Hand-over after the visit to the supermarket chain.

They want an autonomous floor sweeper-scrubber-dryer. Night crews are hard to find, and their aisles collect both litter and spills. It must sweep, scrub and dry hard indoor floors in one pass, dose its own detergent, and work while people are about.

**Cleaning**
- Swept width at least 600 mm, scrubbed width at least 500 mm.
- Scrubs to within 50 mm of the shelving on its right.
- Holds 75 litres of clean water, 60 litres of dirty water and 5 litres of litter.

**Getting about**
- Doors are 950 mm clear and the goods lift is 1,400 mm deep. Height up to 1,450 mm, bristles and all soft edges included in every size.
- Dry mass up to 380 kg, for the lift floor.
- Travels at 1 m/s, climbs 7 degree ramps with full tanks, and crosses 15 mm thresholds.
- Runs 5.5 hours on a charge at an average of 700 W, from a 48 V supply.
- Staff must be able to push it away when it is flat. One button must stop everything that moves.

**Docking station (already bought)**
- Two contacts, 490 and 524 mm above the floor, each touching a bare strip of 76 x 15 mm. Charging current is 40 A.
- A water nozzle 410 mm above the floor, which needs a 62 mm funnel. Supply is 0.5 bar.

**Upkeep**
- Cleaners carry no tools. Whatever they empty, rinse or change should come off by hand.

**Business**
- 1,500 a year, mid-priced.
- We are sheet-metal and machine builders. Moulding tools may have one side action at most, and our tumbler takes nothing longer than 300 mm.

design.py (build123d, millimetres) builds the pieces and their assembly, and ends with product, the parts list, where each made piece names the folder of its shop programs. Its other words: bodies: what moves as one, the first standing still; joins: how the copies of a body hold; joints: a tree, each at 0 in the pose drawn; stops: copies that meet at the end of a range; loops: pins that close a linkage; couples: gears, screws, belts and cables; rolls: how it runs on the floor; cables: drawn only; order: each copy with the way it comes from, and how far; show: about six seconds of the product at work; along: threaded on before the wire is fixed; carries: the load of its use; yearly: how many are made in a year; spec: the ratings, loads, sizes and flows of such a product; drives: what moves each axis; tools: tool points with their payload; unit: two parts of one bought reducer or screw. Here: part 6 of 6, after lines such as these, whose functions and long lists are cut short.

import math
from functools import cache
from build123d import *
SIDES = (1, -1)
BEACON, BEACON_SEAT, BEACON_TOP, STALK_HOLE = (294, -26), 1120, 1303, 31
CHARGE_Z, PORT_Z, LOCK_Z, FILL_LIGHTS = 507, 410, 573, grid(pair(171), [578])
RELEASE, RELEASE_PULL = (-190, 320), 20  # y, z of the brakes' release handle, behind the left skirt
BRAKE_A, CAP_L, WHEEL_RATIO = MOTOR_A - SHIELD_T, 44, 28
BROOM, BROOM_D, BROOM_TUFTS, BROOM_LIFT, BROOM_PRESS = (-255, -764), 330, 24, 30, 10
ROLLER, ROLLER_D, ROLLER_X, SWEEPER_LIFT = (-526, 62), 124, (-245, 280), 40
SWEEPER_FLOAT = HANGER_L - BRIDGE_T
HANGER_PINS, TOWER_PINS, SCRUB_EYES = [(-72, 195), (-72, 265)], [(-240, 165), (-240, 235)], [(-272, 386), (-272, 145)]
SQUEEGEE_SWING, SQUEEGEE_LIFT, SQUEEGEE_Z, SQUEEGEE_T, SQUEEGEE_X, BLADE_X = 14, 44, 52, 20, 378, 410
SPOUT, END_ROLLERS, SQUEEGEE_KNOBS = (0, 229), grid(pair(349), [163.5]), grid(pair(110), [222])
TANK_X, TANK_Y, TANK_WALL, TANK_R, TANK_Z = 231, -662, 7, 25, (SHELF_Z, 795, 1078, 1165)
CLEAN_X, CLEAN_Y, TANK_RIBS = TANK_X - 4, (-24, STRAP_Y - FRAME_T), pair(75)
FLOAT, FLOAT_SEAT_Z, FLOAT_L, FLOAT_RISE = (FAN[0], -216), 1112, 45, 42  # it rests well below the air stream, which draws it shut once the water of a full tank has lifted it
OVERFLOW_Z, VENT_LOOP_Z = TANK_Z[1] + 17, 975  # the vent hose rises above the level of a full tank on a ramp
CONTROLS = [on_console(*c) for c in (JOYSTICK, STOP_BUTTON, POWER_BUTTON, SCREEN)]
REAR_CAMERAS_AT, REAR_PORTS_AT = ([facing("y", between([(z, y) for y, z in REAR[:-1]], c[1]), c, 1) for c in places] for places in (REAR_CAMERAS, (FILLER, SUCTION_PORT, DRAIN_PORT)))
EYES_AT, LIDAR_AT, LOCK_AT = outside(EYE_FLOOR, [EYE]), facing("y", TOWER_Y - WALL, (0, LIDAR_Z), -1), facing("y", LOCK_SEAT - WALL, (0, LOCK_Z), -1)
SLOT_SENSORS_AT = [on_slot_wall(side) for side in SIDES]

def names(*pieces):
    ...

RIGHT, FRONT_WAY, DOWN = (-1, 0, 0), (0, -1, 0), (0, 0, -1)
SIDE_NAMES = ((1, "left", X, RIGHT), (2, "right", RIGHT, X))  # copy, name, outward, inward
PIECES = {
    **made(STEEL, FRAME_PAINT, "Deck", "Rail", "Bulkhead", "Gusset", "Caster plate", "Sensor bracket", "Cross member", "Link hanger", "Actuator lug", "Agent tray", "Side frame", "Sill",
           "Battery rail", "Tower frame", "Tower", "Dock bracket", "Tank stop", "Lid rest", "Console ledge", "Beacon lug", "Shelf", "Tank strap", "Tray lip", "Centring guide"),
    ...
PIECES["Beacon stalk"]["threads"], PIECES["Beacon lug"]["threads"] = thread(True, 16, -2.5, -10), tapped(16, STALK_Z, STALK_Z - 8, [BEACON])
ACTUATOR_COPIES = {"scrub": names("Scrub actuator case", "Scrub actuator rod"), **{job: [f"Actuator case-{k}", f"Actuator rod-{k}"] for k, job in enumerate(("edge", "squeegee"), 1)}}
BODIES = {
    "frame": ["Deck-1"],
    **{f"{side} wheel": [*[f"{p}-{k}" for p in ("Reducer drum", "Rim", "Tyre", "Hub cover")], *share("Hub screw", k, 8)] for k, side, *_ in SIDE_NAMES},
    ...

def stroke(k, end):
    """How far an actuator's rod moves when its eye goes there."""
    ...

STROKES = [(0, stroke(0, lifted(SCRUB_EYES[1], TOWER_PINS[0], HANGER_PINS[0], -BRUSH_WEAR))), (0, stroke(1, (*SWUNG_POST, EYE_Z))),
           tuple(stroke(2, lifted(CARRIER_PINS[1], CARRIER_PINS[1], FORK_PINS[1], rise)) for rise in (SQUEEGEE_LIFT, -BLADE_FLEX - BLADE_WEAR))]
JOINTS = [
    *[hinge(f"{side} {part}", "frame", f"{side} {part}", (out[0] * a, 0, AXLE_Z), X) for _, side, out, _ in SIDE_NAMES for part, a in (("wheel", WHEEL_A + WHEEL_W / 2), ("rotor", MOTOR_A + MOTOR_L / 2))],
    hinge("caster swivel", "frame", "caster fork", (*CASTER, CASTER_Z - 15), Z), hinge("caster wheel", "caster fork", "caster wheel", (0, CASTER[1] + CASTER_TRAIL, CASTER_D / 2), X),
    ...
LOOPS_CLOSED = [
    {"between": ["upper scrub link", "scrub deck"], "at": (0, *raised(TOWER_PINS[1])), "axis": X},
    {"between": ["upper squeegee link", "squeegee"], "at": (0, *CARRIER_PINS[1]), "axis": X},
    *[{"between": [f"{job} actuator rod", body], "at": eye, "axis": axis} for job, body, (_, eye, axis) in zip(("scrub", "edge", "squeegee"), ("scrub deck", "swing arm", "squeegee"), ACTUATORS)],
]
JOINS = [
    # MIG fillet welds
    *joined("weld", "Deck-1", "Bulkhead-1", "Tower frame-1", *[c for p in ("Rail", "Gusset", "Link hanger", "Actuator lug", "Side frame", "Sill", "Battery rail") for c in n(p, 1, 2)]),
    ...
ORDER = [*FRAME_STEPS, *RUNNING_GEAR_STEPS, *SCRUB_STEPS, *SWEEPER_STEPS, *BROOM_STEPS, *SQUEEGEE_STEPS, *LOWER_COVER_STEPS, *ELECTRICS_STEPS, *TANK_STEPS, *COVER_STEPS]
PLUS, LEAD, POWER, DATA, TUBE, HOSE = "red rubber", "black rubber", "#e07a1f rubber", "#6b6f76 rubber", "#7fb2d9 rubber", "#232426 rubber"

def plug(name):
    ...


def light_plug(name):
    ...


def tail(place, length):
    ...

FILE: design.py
def cable(d, finish, *way):
    """Runs straight from corner to corner and bends at 3.2 diameters. A body's name says what carries the corners after it."""
    carrier, corners = "frame", []
    for word in way:
        if isinstance(word, str):
            carrier = word
        else:
            corners.append((carrier, Vector(word)))
    legs = [(b - a).normalized() for (_, a), (_, b) in zip(corners, corners[1:])]
    points = [(*corners[0], legs[0])]
    for (carrier, at), before, after in zip(corners[1:], legs, legs[1:]):
        reach = 3.2 * d * math.tan(math.radians(before.get_angle(after)) / 2)
        points += [(carrier, at - before * reach, before), (carrier, at + after * reach, after)]
    points.append((*corners[-1], legs[-1]))
    points = [p for p, last in zip(points, [None, *points]) if last is None or p is points[-1] or (p[1] - last[1]).dot(p[2]) > 1]
    return {"d": d, "finish": finish, "through": [[carrier, [round(v, 1) for v in at], [round(v, 3) for v in heading]] for carrier, at, heading in points]}


# Rails
#   48 V, battery, 80 A fuse, 100 A contactor (16 mm2), fuse block: two traction drives (30 A fuse and 4 mm2 each) and the brush drive (45 A; 50 A fuse, 10 mm2).
#   Their minus cores meet on the fuse block's busbar, from which one lead (16 mm2) returns to the battery.
#   48 V, battery's own 15 A output, switched on by the power button: the converter. Charging, 40 A: strips and socket to the battery's charge port, dead until a charger answers.
#   24 V 16 A, converter: computer (2.5 A) and IO board (10 A fuse, and a resettable fuse on each switched output). 3.3 V 0.5 A: made on the IO board. 5 V 4 A: the computer's ports.
# Drivers and inputs
#   Wheel motors and their brakes: each its traction drive, by one hybrid cable. Wheel encoders: the same drive, by a cable of their own.
#   Disc motors, roller motor, broom motor and suction fan, with their Hall sensors: the five channels of the brush drive.
#   Five actuators with their potentiometers: five bridges on the IO board. Water pump and valve, dosing pumps, drain pump, beacon, lights, contactor coil: its low-side switches.
#   Stop button: each of its two contacts holds a relay. The relays in series feed the five bridges, pumps, valve and contactor coil, and each channel one torque-off input of the drives,
#   so it cuts all eleven drives, fan and water, and lets the brakes fall in. Beacon, lights and computer stay on.
#   Bumper: its two contacts feed the traction drives' forward-enable inputs. Pressed, both drives stop their wheels, whichever way these turn; then the computer lets the robot only back away straight.
#   Without power, the handle behind the left skirt pulls both brakes off by Bowden cables, and the robot can be pushed.
#   Joystick, power button and flow meter: inputs of the IO board. Lidars, cameras, line lasers, range and level sensors and screen: ports of the computer. CAN links computer, board, drives and battery.
CABLES = [
    cable(38, HOSE, "squeegee", (0, 229, 102), (0, 229, 135), (-60, 300, 290), "frame", (95, 270, 520), (95, 270, 800)),  # suction hose, squeegee to elbow
    cable(38, HOSE, (95, 200, 850), (95, 120, 850), (110, -15, 1098), (110, -99, 1098)),  # suction hose, elbow to waste tank
    cable(25, HOSE, (180, -99, 855), (180, -20, 855), (180, 90, 835), (180, 170, 835)),  # waste tank to the drain pump
    cable(25, HOSE, (-150, 224, 835), (-150, 86, 835)),  # filler hose
    cable(25, HOSE, (36, 34, OVERFLOW_Z), (36, -48, OVERFLOW_Z), (36, -48, VENT_LOOP_Z), (36, 190, VENT_LOOP_Z), (36, 190, 500), (36, 155, 338)),  # vent and overflow of the clean tank, to the floor
    cable(38, HOSE, (-7, -92, 1008), (-7, -92, 880), (-40, 188, 880), (-40, 188, 500), (-40, 153, 338)),  # the fan's exhaust, out under the deck
    cable(25, HOSE, (180, 262, 790), (180, 262, 680), (180, 230, 560), (180, 230, 370)),  # emptying hose, which stretches to a floor drain
    cable(14, TUBE, (0, -796, 410), (0, -715, 410), (0, -715, 585), (150, -734, 585), (150, -734, 690), (150, -688, 690)),  # dock port to clean tank
    cable(12, TUBE, (100, -50, 500), (100, -245, 500), (185, -245, 500), (185, -245, 436)),  # clean tank to pump
    cable(10, TUBE, (135, -245, 436), (135, -245, 480), (50, -245, 480), (50, -315, 480), (50, -315, 370), (50, -215, 368)),  # pump to valve
    cable(8, TUBE, (50, -145, 368), (50, -55, 370), (-10, -55, 370), (-10, -55, 430), (105, -55, 430), (105, -55, 280), (200, -120, 280), "scrub deck", (143, -190, 260), (143, -190, 177)),  # valve to left nozzle
    cable(8, TUBE, (60, -180, 422), (60, -180, 460), (60, -55, 460), (-80, -55, 460), (-80, -55, 235), (-200, -60, 235), "swing arm", (-163, -167, 235), (-163, -167, 177)),  # valve to right nozzle
    cable(10, PLUS, (-60, -367, 500), (-60, -320, 500), (60, -320, 500), (60, -130, 500), (-10, -130, 500), (-10, -130, 392)),  # battery to fuse
    cable(10, PLUS, (-40, -130, 392), (-40, -130, 475), (-40, -200, 475), (-135, -200, 475), (-135, -70, 475), (-133, -70, 430)),  # fuse to contactor
    cable(10, LEAD, (-85, -367, 500), (-85, -275, 500), (-52, -208, 500), (-52, -208, 384)),  # battery return, to the minus busbar of the fuse block
    cable(10, PLUS, (-165, -70, 430), (-165, -70, 530), (-8, -100, 530), (-8, -190, 530), (-8, -190, 392)),  # contactor to fuse block
    cable(8, POWER, (-38, -190, 392), (-38, -190, 462), (-38, -245, 462), (-190, -255, 462), (-190, -255, 402)),  # 48 V to the left traction drive
    cable(8, POWER, (-51, -190, 392), (-51, -190, 450), (-190, -155, 450), (-190, -155, 402)),  # 48 V to the right traction drive
    cable(11, POWER, (-23, -190, 392), (-23, -190, 580), (-105, -230, 580), (-105, -730, 580), (-105, -730, 660), (-185, -730, 660), (-185, -730, 543)),  # 48 V to the brush drive
    cable(7, POWER, (85, -367, 500), (85, -335, 500), (180, -335, 500), (180, -335, 575), (180, -730, 575), (180, -730, 528)),  # 48 V to the converter
    cable(7, PLUS, (13, -830.8, 524), (13, -790, 524), (25, -790, 575), (25, -740, 575), (190, -740, 575), (190, -325, 575), (190, -325, 500), (60, -325, 500), (60, -367, 500)),  # charging strip, plus
    cable(7, LEAD, (13, -830.8, 490), (13, -775, 490), (20, -775, 550), (-30, -775, 550), (-30, -650, 550), (-30, -650, 500), (35, -650, 500), (35, -650, 575), (35, -335, 575), (35, -335, 500), (35, -367, 500)),  # charging strip, minus
    cable(9, POWER, (-262, -716, 444), (-260, -715, 480), (-260, -265, 480), (-30, -265, 480), (-30, -265, 560), (-30, -325, 560), (-30, -325, 500), (-30, -367, 500)),  # charging socket
    cable(2, LEAD, (-300, -698, 393), (-300, -698, 404), (-284, -690, 404), (-284, -690, 385), (-291, -690, 385)),  # cord of the charge flap
    cable(11, POWER, (-110, -255, 402), (-110, -255, 440), (20, -235, 440), (20, -72, 440), (98, -72, 440), (98, -72, 190), (42, -75, 124), (42, 0, 124), (78, 0, 124)),  # left wheel motor and brake
    cable(11, POWER, (-110, -155, 402), (-110, -155, 440), (-84, -70, 440), (-84, -70, 190), (-42, -75, 124), (-42, 0, 124), (-78, 0, 124)),  # right wheel motor and brake
    cable(5, LEAD, (172, -194, 320), (68, -194, 320), (68, -48, 320), (68, -48, 200), (67, -25, 120), (84, -25, 120)),  # Bowden cable, left brake
    cable(5, LEAD, (172, -186, 320), (125, -186, 320), (100, -105, 332), (-68, -105, 332), (-68, -48, 332), (-68, -48, 200), (-67, -25, 120), (-84, -25, 120)),  # Bowden cable, right brake
    cable(5, LEAD, (-130, -255, 402), (-130, -255, 435), (30, -255, 435), (30, -255, 380), (30, -50, 380), (90, -50, 380), (90, -50, 160), (69, -10, 160), (68, 25, 120), (84, 25, 120)),  # left encoder
    cable(5, LEAD, (-130, -155, 402), (-130, -155, 435), (-195, -155, 435), (-195, -50, 435), (-95, -50, 435), (-95, -50, 160), (-69, -10, 160), (-68, 25, 120), (-84, 25, 120)),  # right encoder
    cable(8, POWER, (-40, -730, 543), (-40, -730, 580), (-40, -665, 580), (85, -665, 580), (85, -65, 580), (85, -65, 200), "scrub deck", (120, -150, 200), (126, -222, 200)),  # left disc motor
    cable(8, POWER, (-130, -730, 543), (-130, -730, 585), (-130, -670, 585), (-190, -670, 585), (-190, -350, 585), (-190, -350, 405), (-95, -350, 405), (-95, -70, 405), (-95, -70, 195), (-200, -85, 195), "swing arm", (-200, -160, 195), (-166, -201, 195)),  # right disc motor
    cable(7, POWER, (-100, -730, 543), (-100, -730, 575), (-50, -730, 575), (-50, -335, 575), (0, -335, 575), (0, -335, 490), (-85, -335, 490), (-85, -335, 315), (-190, -390, 315), "sweeper", (-190, -440, 208), (-190, -497.5, 208)),  # roller motor
    cable(5, POWER, (-120, -730, 397), (-120, -730, 360), (-50, -730, 360), (-50, -685, 360), (-50, -685, 400), (-90, -685, 400), (-90, -685, 245), (-180, -675, 255), "broom carriage", (-255, -712, 220), (-255, -712, 175), (-255, -738, 175)),  # broom motor
    cable(7, POWER, (-160, -730, 543), (-160, -730, 600), (-160, -671, 600), (-225, -671, 600), (-225, -658, 790), (-225, -78, 790), (-225, -78, 1100), (-225, 25, 1100), (-60, 25, 1100), (-60, -8, 1098)),  # suction fan
    cable(6, LEAD, (90, -730, 528), (90, -730, 575), (90, -670, 575), (90, -670, 685), (-75, -670, 685), plug("supply")),  # 24 V to the IO board
    cable(6, LEAD, (120, -730, 528), (120, -730, 580), (165, -730, 580), (165, -730, 685), (95, -730, 685), (95, -730, 867)),  # 24 V to the computer
    cable(5, DATA, (0, -730, 867), (0, -730, 840), (-50, -730, 840), (-50, -730, 700), (-50, -690, 700), (-10, -690, 700), plug("computer")),  # CAN, computer to IO board
    cable(5, DATA, plug("drives"), (13, -690, 700), (13, -690, 650), (-70, -690, 650), (-70, -690, 575), (-70, -730, 575), (-70, -730, 543)),  # CAN, torque off and forward enable, IO board to brush drive
    cable(5, DATA, (-60, -730, 397), (-60, -730, 360), (-60, -305, 360), (-170, -305, 360), (-170, -305, 430), (-170, -255, 430), (-170, -255, 402)),  # the same to the left traction drive
    cable(5, DATA, (-150, -255, 402), (-150, -255, 430), (-150, -155, 430), (-150, -155, 402)),  # the same to the right traction drive
    cable(5, DATA, (-170, -155, 402), (-170, -155, 430), (-170, -265, 430), (5, -265, 430), (5, -320, 430), (5, -320, 500), (5, -367, 500)),  # CAN and power button to the battery
    cable(4, LEAD, plug("contactor"), (-75, -715, 635), (-45, -715, 635), (-45, -715, 585), (-95, -715, 585), (-95, -135, 585), (-95, -135, 410), (-140, -135, 410), (-140, -96, 412)),  # contactor coil
    cable(5, LEAD, plug("scrub"), (0, -680, 620), (-40, -680, 620), (-40, -680, 580), (-40, -360, 580), (-40, -360, 430), (0, -360, 430), (0, -305, 430), "scrub actuator case", (0, -305, 374)),  # scrub actuator
    cable(5, LEAD, plug("edge"), (55, -680, 620), (10, -680, 620), (10, -680, 380), (75, -680, 380), (75, -330, 380), (75, -330, 310), (170, -375, 290), "edge actuator case", (52, -345, 240), (52, -332, 194)),  # edge actuator
    cable(5, LEAD, plug("squeegee"), (25, -695, 620), (25, -695, 375), (-72, -695, 375), (-72, -55, 375), (0, -55, 375), (0, -55, 310), (40, -20, 260), "squeegee actuator case", (42, 95, 298), (16, 95, 298)),  # squeegee actuator
    cable(5, LEAD, plug("sweeper"), (-25, -685, 620), (-65, -685, 620), (-65, -685, 565), (0, -685, 565), (0, -685, 315), (0, -548, 315)),  # sweeper actuator
    cable(5, LEAD, plug("broom"), (-55, -710, 620), (-55, -710, 580), (-55, -670, 580), (-95, -670, 580), (-95, -670, 215), (-160, -670, 215), (-160, -742, 215)),  # broom actuator
    cable(5, LEAD, plug("pump"), (75, -710, 635), (75, -710, 585), (160, -710, 585), (160, -360, 585), (160, -360, 490), (160, -245, 490), (160, -245, 436)),  # water pump
    cable(4, LEAD, plug("valve"), (75, -700, 650), (75, -700, 555), (40, -700, 555), (40, -660, 555), (40, -660, 585), (40, -180, 585), (40, -180, 422)),  # water valve and flow meter
    cable(4, LEAD, plug("left dosing"), (75, -710, 670), (170, -710, 670), (170, -710, 575), (170, -125, 575), (170, -125, 408)),  # left dosing pump
    cable(4, LEAD, plug("right dosing"), (75, -700, 685), (75, -700, 655), (170, -700, 655), (170, -700, 585), (170, -65, 585), (170, -65, 408)),  # right dosing pump
    cable(4, LEAD, plug("drain"), (-75, -700, 660), (-75, -700, 610), (-30, -700, 610), (-30, -660, 610), (220, -660, 610), (220, -660, 795), (220, 195, 795), (140, 195, 795), (140, 195, 835), (159, 195, 835)),  # drain pump
    cable(3.5, DATA, (-25, -730, 1003), (-25, -730, 1030), (-25, -685, 1030), (-230, -685, 1030), (-230, -655, 1030), (-230, -655, 800), (-230, -130, 800), (-30, -130, 800), (-30, 0, 800), (-30, 0, 830), (0, 0, 830), (0, 0, 809)),  # level of the clean tank
    cable(3.5, DATA, (35, -730, 1003), (35, -730, 1030), (35, -685, 1030), (150, -685, 1030), (150, -685, 1085), (150, -592, 1086)),  # level of the waste tank
    cable(5, TUBE, (141.5, -14, 314), (140, -62, 314), (108, -62, 314), (108, -62, 420), (108, -165, 435), (190, -165, 435), (190, -125, 435), (188, -125, 408)),  # left agent to its pump
    cable(5, TUBE, (-141.5, -14, 314), (-140, -60, 314), (-100, -60, 314), (-100, -60, 445), (-100, -115, 445), (190, -115, 445), (190, -65, 445), (188, -65, 408)),  # right agent to its pump
    cable(5, TUBE, (152, -125, 408), (150, -125, 440), (110, -125, 440), (110, -125, 400), (110, -185, 400), (66, -186, 400)),  # left agent to the valve
    cable(5, TUBE, (152, -65, 408), (150, -65, 455), (105, -65, 455), (105, -170, 455), (105, -170, 400), (66, -172, 400)),  # right agent to the valve
    cable(4, LEAD, plug("joystick"), (-60, -715, 700), (-120, -715, 700), (-120, -715, 1035), (-245, -715, 1035), (-245, -105, 1035), (-245, -105, 1065), (-245, 155, 1065), (-205, 155, 1065), (-205, 155, 1030), (-175, 155, 1030), (-175, 155, 1045), tail(CONTROLS[0], 30)),  # joystick
    cable(4, LEAD, plug("stop"), (-40, -715, 700), (-40, -715, 670), (30, -715, 670), (30, -715, 710), (230, -715, 710), (230, -665, 710), (230, -665, 800), (230, 140, 800), (230, 140, 1025), (70, 140, 1025), (70, 140, 1055), tail(CONTROLS[1], 34)),  # stop button
    cable(4, LEAD, plug("power"), (-25, -710, 700), (-25, -710, 865), (-115, -710, 865), (-115, -710, 1045), (-245, -710, 1045), (-245, -110, 1045), (-245, -110, 1090), (-245, 30, 1090), (-40, 30, 1090), (-40, 30, 1045), (-40, 145, 1045), (-40, 145, 1060), tail(CONTROLS[2], 26)),  # power button
    cable(5, DATA, (-5, -730, 1003), (-5, -730, 1030), (-5, -675, 1030), (155, -675, 1030), (155, -720, 1030), (250, -720, 1030), (250, 10, 1030), (250, 10, 1095), (0, 10, 1095), (0, 10, 1120), tail(CONTROLS[3], 16)),  # screen
    cable(4, LEAD, plug("beacon"), (60, -715, 700), (230, -715, 700), (230, -655, 700), (230, -655, 790), (230, -330, 790), (295, -330, 790), (295, -25, 790), (294, -26, 1234)),  # beacon
    cable(4, LEAD, plug("lights"), (50, -715, 700), (50, -715, 610), (0, -715, 610), (0, -715, 580), (0, -760, 580), (0, -760, 645), light_plug("supply")),  # light board
    cable(3.5, LEAD, light_plug("left corner"), (140, -760, 645), (140, -760, 615), (210, -760, 615), (208, -758, 641)),  # left corner LED
    cable(3.5, LEAD, light_plug("right corner"), (-140, -760, 645), (-140, -760, 615), (-210, -760, 615), (-208, -758, 641)),  # right corner LED
    cable(3.5, LEAD, light_plug("left fill"), (110, -780, 645), (110, -780, 580), (170, -780, 580), (171, -826, 578)),  # left fill light
    cable(3.5, LEAD, light_plug("right fill"), (-110, -780, 645), (-110, -780, 580), (-170, -780, 580), (-171, -826, 578)),  # right fill light
    cable(4, LEAD, plug("bumper"), (35, -685, 700), (35, -685, 640), (70, -685, 640), (70, -685, 235), (70, -795, 235), (215, -795, 235), (215, -795, 130), (215, -829, 128)),  # bumper
    cable(5, DATA, (20, -730, 1003), (20, -730, 1030), (20, -690, 1030), (20, -690, 1070), (60, -690, 1070), (60, -690, 1020), (60, -730, 1020), (60, -730, 1060), (60, -675, 1060), (0, -675, 1060), (0, -701, 1058)),  # top lidar
    cable(5, DATA, (-100, -730, 867), (-100, -730, 840), (-100, -690, 840), (-100, -690, 785), (0, -690, 785), tail(LIDAR_AT, 18)),  # pod lidar
    cable(4, DATA, (60, -730, 867), (60, -730, 815), (60, -700, 815), (105, -700, 815), (105, -775, 815), (105, -775, 855), (38, -775, 854)),  # pod camera
    cable(5, DATA, (20, -730, 867), (20, -730, 565), (20, -795, 565), (-40, -795, 565), (-40, -795, 405), (0, -795, 405), (0, -797, 344)),  # scanner
    cable(4, DATA, (-40, -730, 867), (-40, -730, 845), (-85, -730, 845), (-85, -730, 575), (-85, -675, 575), (-85, -675, 235), (-85, -830, 235), (-85, -830, 195), (0, -830, 195), (0, -829, 215)),  # nose camera
    cable(4, DATA, (40, -730, 867), (40, -730, 725), (75, -730, 725), (75, -680, 725), (75, -680, 240), (45, -680, 240), (45, -785, 240), (0, -785, 240), (0, -785, 170), (0, -805, 168)),  # floor camera
    cable(4, DATA, (-55, -730, 867), (-55, -730, 845), (-55, -690, 845), (-115, -690, 845), (-115, -690, 570), (-115, -645, 570), (-70, -645, 570), (-70, -675, 570), (-70, -675, 225), (-70, -780, 225), (-105, -780, 225), (-105, -780, 170), (-107, -803, 168)),  # right line laser
    cable(4, DATA, (75, -730, 867), (75, -730, 845), (75, -690, 845), (105, -690, 845), (105, -690, 635), (75, -690, 635), (75, -690, 245), (75, -780, 245), (105, -780, 245), (105, -780, 170), (107, -803, 168)),  # left line laser
    cable(3.5, DATA, (-70, -730, 867), (-70, -730, 845), (-70, -700, 845), (-115, -700, 845), (-115, -700, 565), (-75, -700, 565), (-75, -670, 565), (-75, -670, 230), (-75, -790, 230), (-145, -790, 230), (-145, -790, 170), (-147, -809, 168)),  # right range sensor
    cable(3.5, DATA, (85, -730, 867), (85, -730, 840), (85, -685, 840), (115, -685, 840), (115, -685, 560), (80, -685, 560), (80, -685, 230), (80, -790, 230), (145, -790, 230), (145, -790, 170), (147, -809, 168)),  # left range sensor
    cable(3.5, DATA, (30, -730, 867), (30, -730, 710), (30, -670, 710), (115, -670, 710), (115, -670, 550), (85, -670, 550), (85, -670, 335), (85, -640, 335), (240, -640, 335), (240, -640, 280), (240, -610, 280), (240, -610, 310), (240, -635, 310), tail(SLOT_SENSORS_AT[0], 18)),  # left slot sensor
    cable(3.5, DATA, (-85, -730, 867), (-85, -730, 840), (-125, -730, 840), (-125, -730, 810), (-95, -730, 810), (-95, -730, 575), (-95, -680, 575), (-95, -680, 265), (-240, -680, 265), (-240, -620, 265), (-240, -620, 310), (-240, -635, 310), tail(SLOT_SENSORS_AT[1], 18)),  # right slot sensor
    cable(4, DATA, (95, -730, 1003), (95, -730, 1025), (125, -730, 1025), (125, -730, 980), (250, -730, 980), (250, -730, 950), (252, -582, 954)),  # left colour camera
    cable(4, DATA, (75, -730, 1003), (75, -730, 1035), (245, -730, 1035), (245, -730, 980), (245, -110, 980), (308, -112, 982)),  # left depth camera
    cable(4, DATA, (50, -730, 1003), (50, -730, 1025), (50, -760, 1025), (50, -760, 945), (245, -760, 945), (245, 40, 945), (0, 40, 945), (0, 40, 985), tail(REAR_CAMERAS_AT[0], 18)),  # upper rear camera
    cable(4, DATA, (-95, -730, 1003), (-95, -730, 1025), (-125, -730, 1025), (-125, -730, 980), (-250, -730, 980), (-250, -730, 950), (-252, -582, 954)),  # right colour camera
    cable(4, DATA, (-75, -730, 1003), (-75, -730, 1035), (-245, -730, 1035), (-245, -730, 980), (-245, -110, 980), (-308, -112, 982)),  # right depth camera
    cable(4, DATA, (-50, -730, 1003), (-50, -730, 1025), (-50, -760, 1025), (-50, -760, 835), (-245, -760, 835), (-245, 15, 835), (-245, 15, 805), (0, 15, 805), (0, 150, 805), (0, 150, 740), tail(REAR_CAMERAS_AT[1], 18)),  # lower rear camera
]

product = {
    "name": "Autonomous floor sweeper-scrubber-dryer robot",
    "yearly": 1500,
    "pieces": PIECES,
    "bodies": BODIES,
    "joins": JOINS,
    "joints": JOINTS,
    "loops": LOOPS_CLOSED,
    "stops": [{"joint": "squeegee swing", "at": side * SQUEEGEE_SWING, "between": ["Squeegee fork-1", f"Swing stop-{k}"]} for k, side in zip((1, 2), SIDES)]
    + [{"joint": joint, "at": at, "between": names(*pieces)} for joint, at, *pieces in (
        ("lid", 0, "Lid", "Lid cap"), ("sweeper float", 0, "Bridge", "Lifter rod screw"), ("sweeper float", SWEEPER_FLOAT, "Bridge", "Lifter rod"),
        *[("float", at, "Float", "Float valve") for at in (0, FLOAT_RISE)], *[("brake release", at, "Release handle", "Release body") for at in (0, RELEASE_PULL)])],
    "couples": [
        *[{"follows": f"{side} rotor", "drive": f"{side} wheel", "ratio": -WHEEL_RATIO, "between": [f"Reducer sun-{k}", f"Reducer drum-{k}"], "unit": True} for k, side, *_ in SIDE_NAMES],
        {"follows": "roller motor", "drive": "roller", "between": ["Motor pulley-1", "Roller pulley-1"], "belt": "Belt-1"},
    ],
    "drives": [
        *[{"joint": f"{side} wheel", "by": [f"Wheel motor stator-{k}", f"Wheel motor rotor-{k}"], "rated": 36, "peak": 80, "speed": 616, "brake": True} for k, side, *_ in SIDE_NAMES],
        *[{"joint": f"{side} disc", "by": [f"Disc motor-{k}", f"Disc motor shaft-{k}"], "rated": 7.5, "peak": 16, "speed": 1320} for k, side, *_ in SIDE_NAMES],
        {"joint": "roller", "by": ["Roller motor-1", "Roller motor shaft-1"], "rated": 1.4, "peak": 3.5, "speed": 5300},
        {"joint": "broom", "by": ["Broom motor-1", "Broom motor shaft-1"], "rated": 2.5, "peak": 5, "speed": 720},
        # the five actuators have no brakes but hold by their self-locking screws
        {"joint": "broom lift", "by": ["Broom slide-1", "Broom table-1"], "rated": 200, "peak": 250, "speed": 15, "brake": True},
        {"joint": "sweeper lift", "by": ["Lifter case-1", "Lifter rod-1"], "rated": 500, "peak": 650, "speed": 15, "brake": True},
        {"joint": "scrub lift", "by": ACTUATOR_COPIES["scrub"], "rated": 500, "peak": 650, "speed": 15, "brake": True},
        *[{"joint": name, "by": ACTUATOR_COPIES[job], "rated": 400, "peak": 500, "speed": 15, "brake": True} for name, job in (("disc extension", "edge"), ("squeegee lift", "squeegee"))],
    ],
    "rolls": {"along": FRONT_WAY, "wheels": [["left wheel", "Tyre-1"], ["right wheel", "Tyre-2"], ["caster wheel", "Caster wheel-1"]]},
    "carries": [{"on": ["Clean tank-1"], "newtons": 750}, {"on": ["Waste tank-1"], "newtons": 600}],
    "cables": CABLES,
    "order": ORDER,
    "show": [
        {"move": {"scrub lift": stroke(0, (0, *SCRUB_EYES[1])), "broom": 240, "roller": 540}, "seconds": 1.2},
        {"move": {"roll": 350, "left disc": -540, "right disc": 540, "broom": 720, "roller": 1620, "disc extension": STROKES[1][1], "squeegee swing": 8}, "seconds": 2, "steady": True},
        {"move": {"roll": 700, "left disc": -1080, "right disc": 1080, "broom": 1080, "roller": 2520, "disc extension": 0, "squeegee swing": 0}, "seconds": 2, "steady": True},
        {"move": {"scrub lift": 0, "squeegee lift": STROKES[2][0], "sweeper lift": SWEEPER_LIFT, "broom lift": BROOM_LIFT / 4}, "seconds": 1.2},
    ],
    "tools": [{"on": "Clean tank-1", "at": (0, (TANK_Y + CLEAN_Y[1]) / 2, sum(TANK_Z[:2]) / 2), "payload_kg": 75}],  # the payload is the clean water
    "spec": {
        "size": [None, None, BEACON_TOP], "grams": 344000, "volts": 48, "watts": 700, "run_hours": 5.5,
        # the dock's funnel and the squeegee's spout; the rest of each way runs through hoses and bought units
        "flows": [{"of": "water", "bar": 0.5, "in": (0, -845, PORT_Z), "out": (0, -798, PORT_Z), "bore": 10},
                  {"of": "water", "bar": 0, "in": (*SPOUT, SQUEEGEE_Z - SQUEEGEE_T + 2), "out": (*SPOUT, SQUEEGEE_Z + 48), "bore": 30}],
    },
}
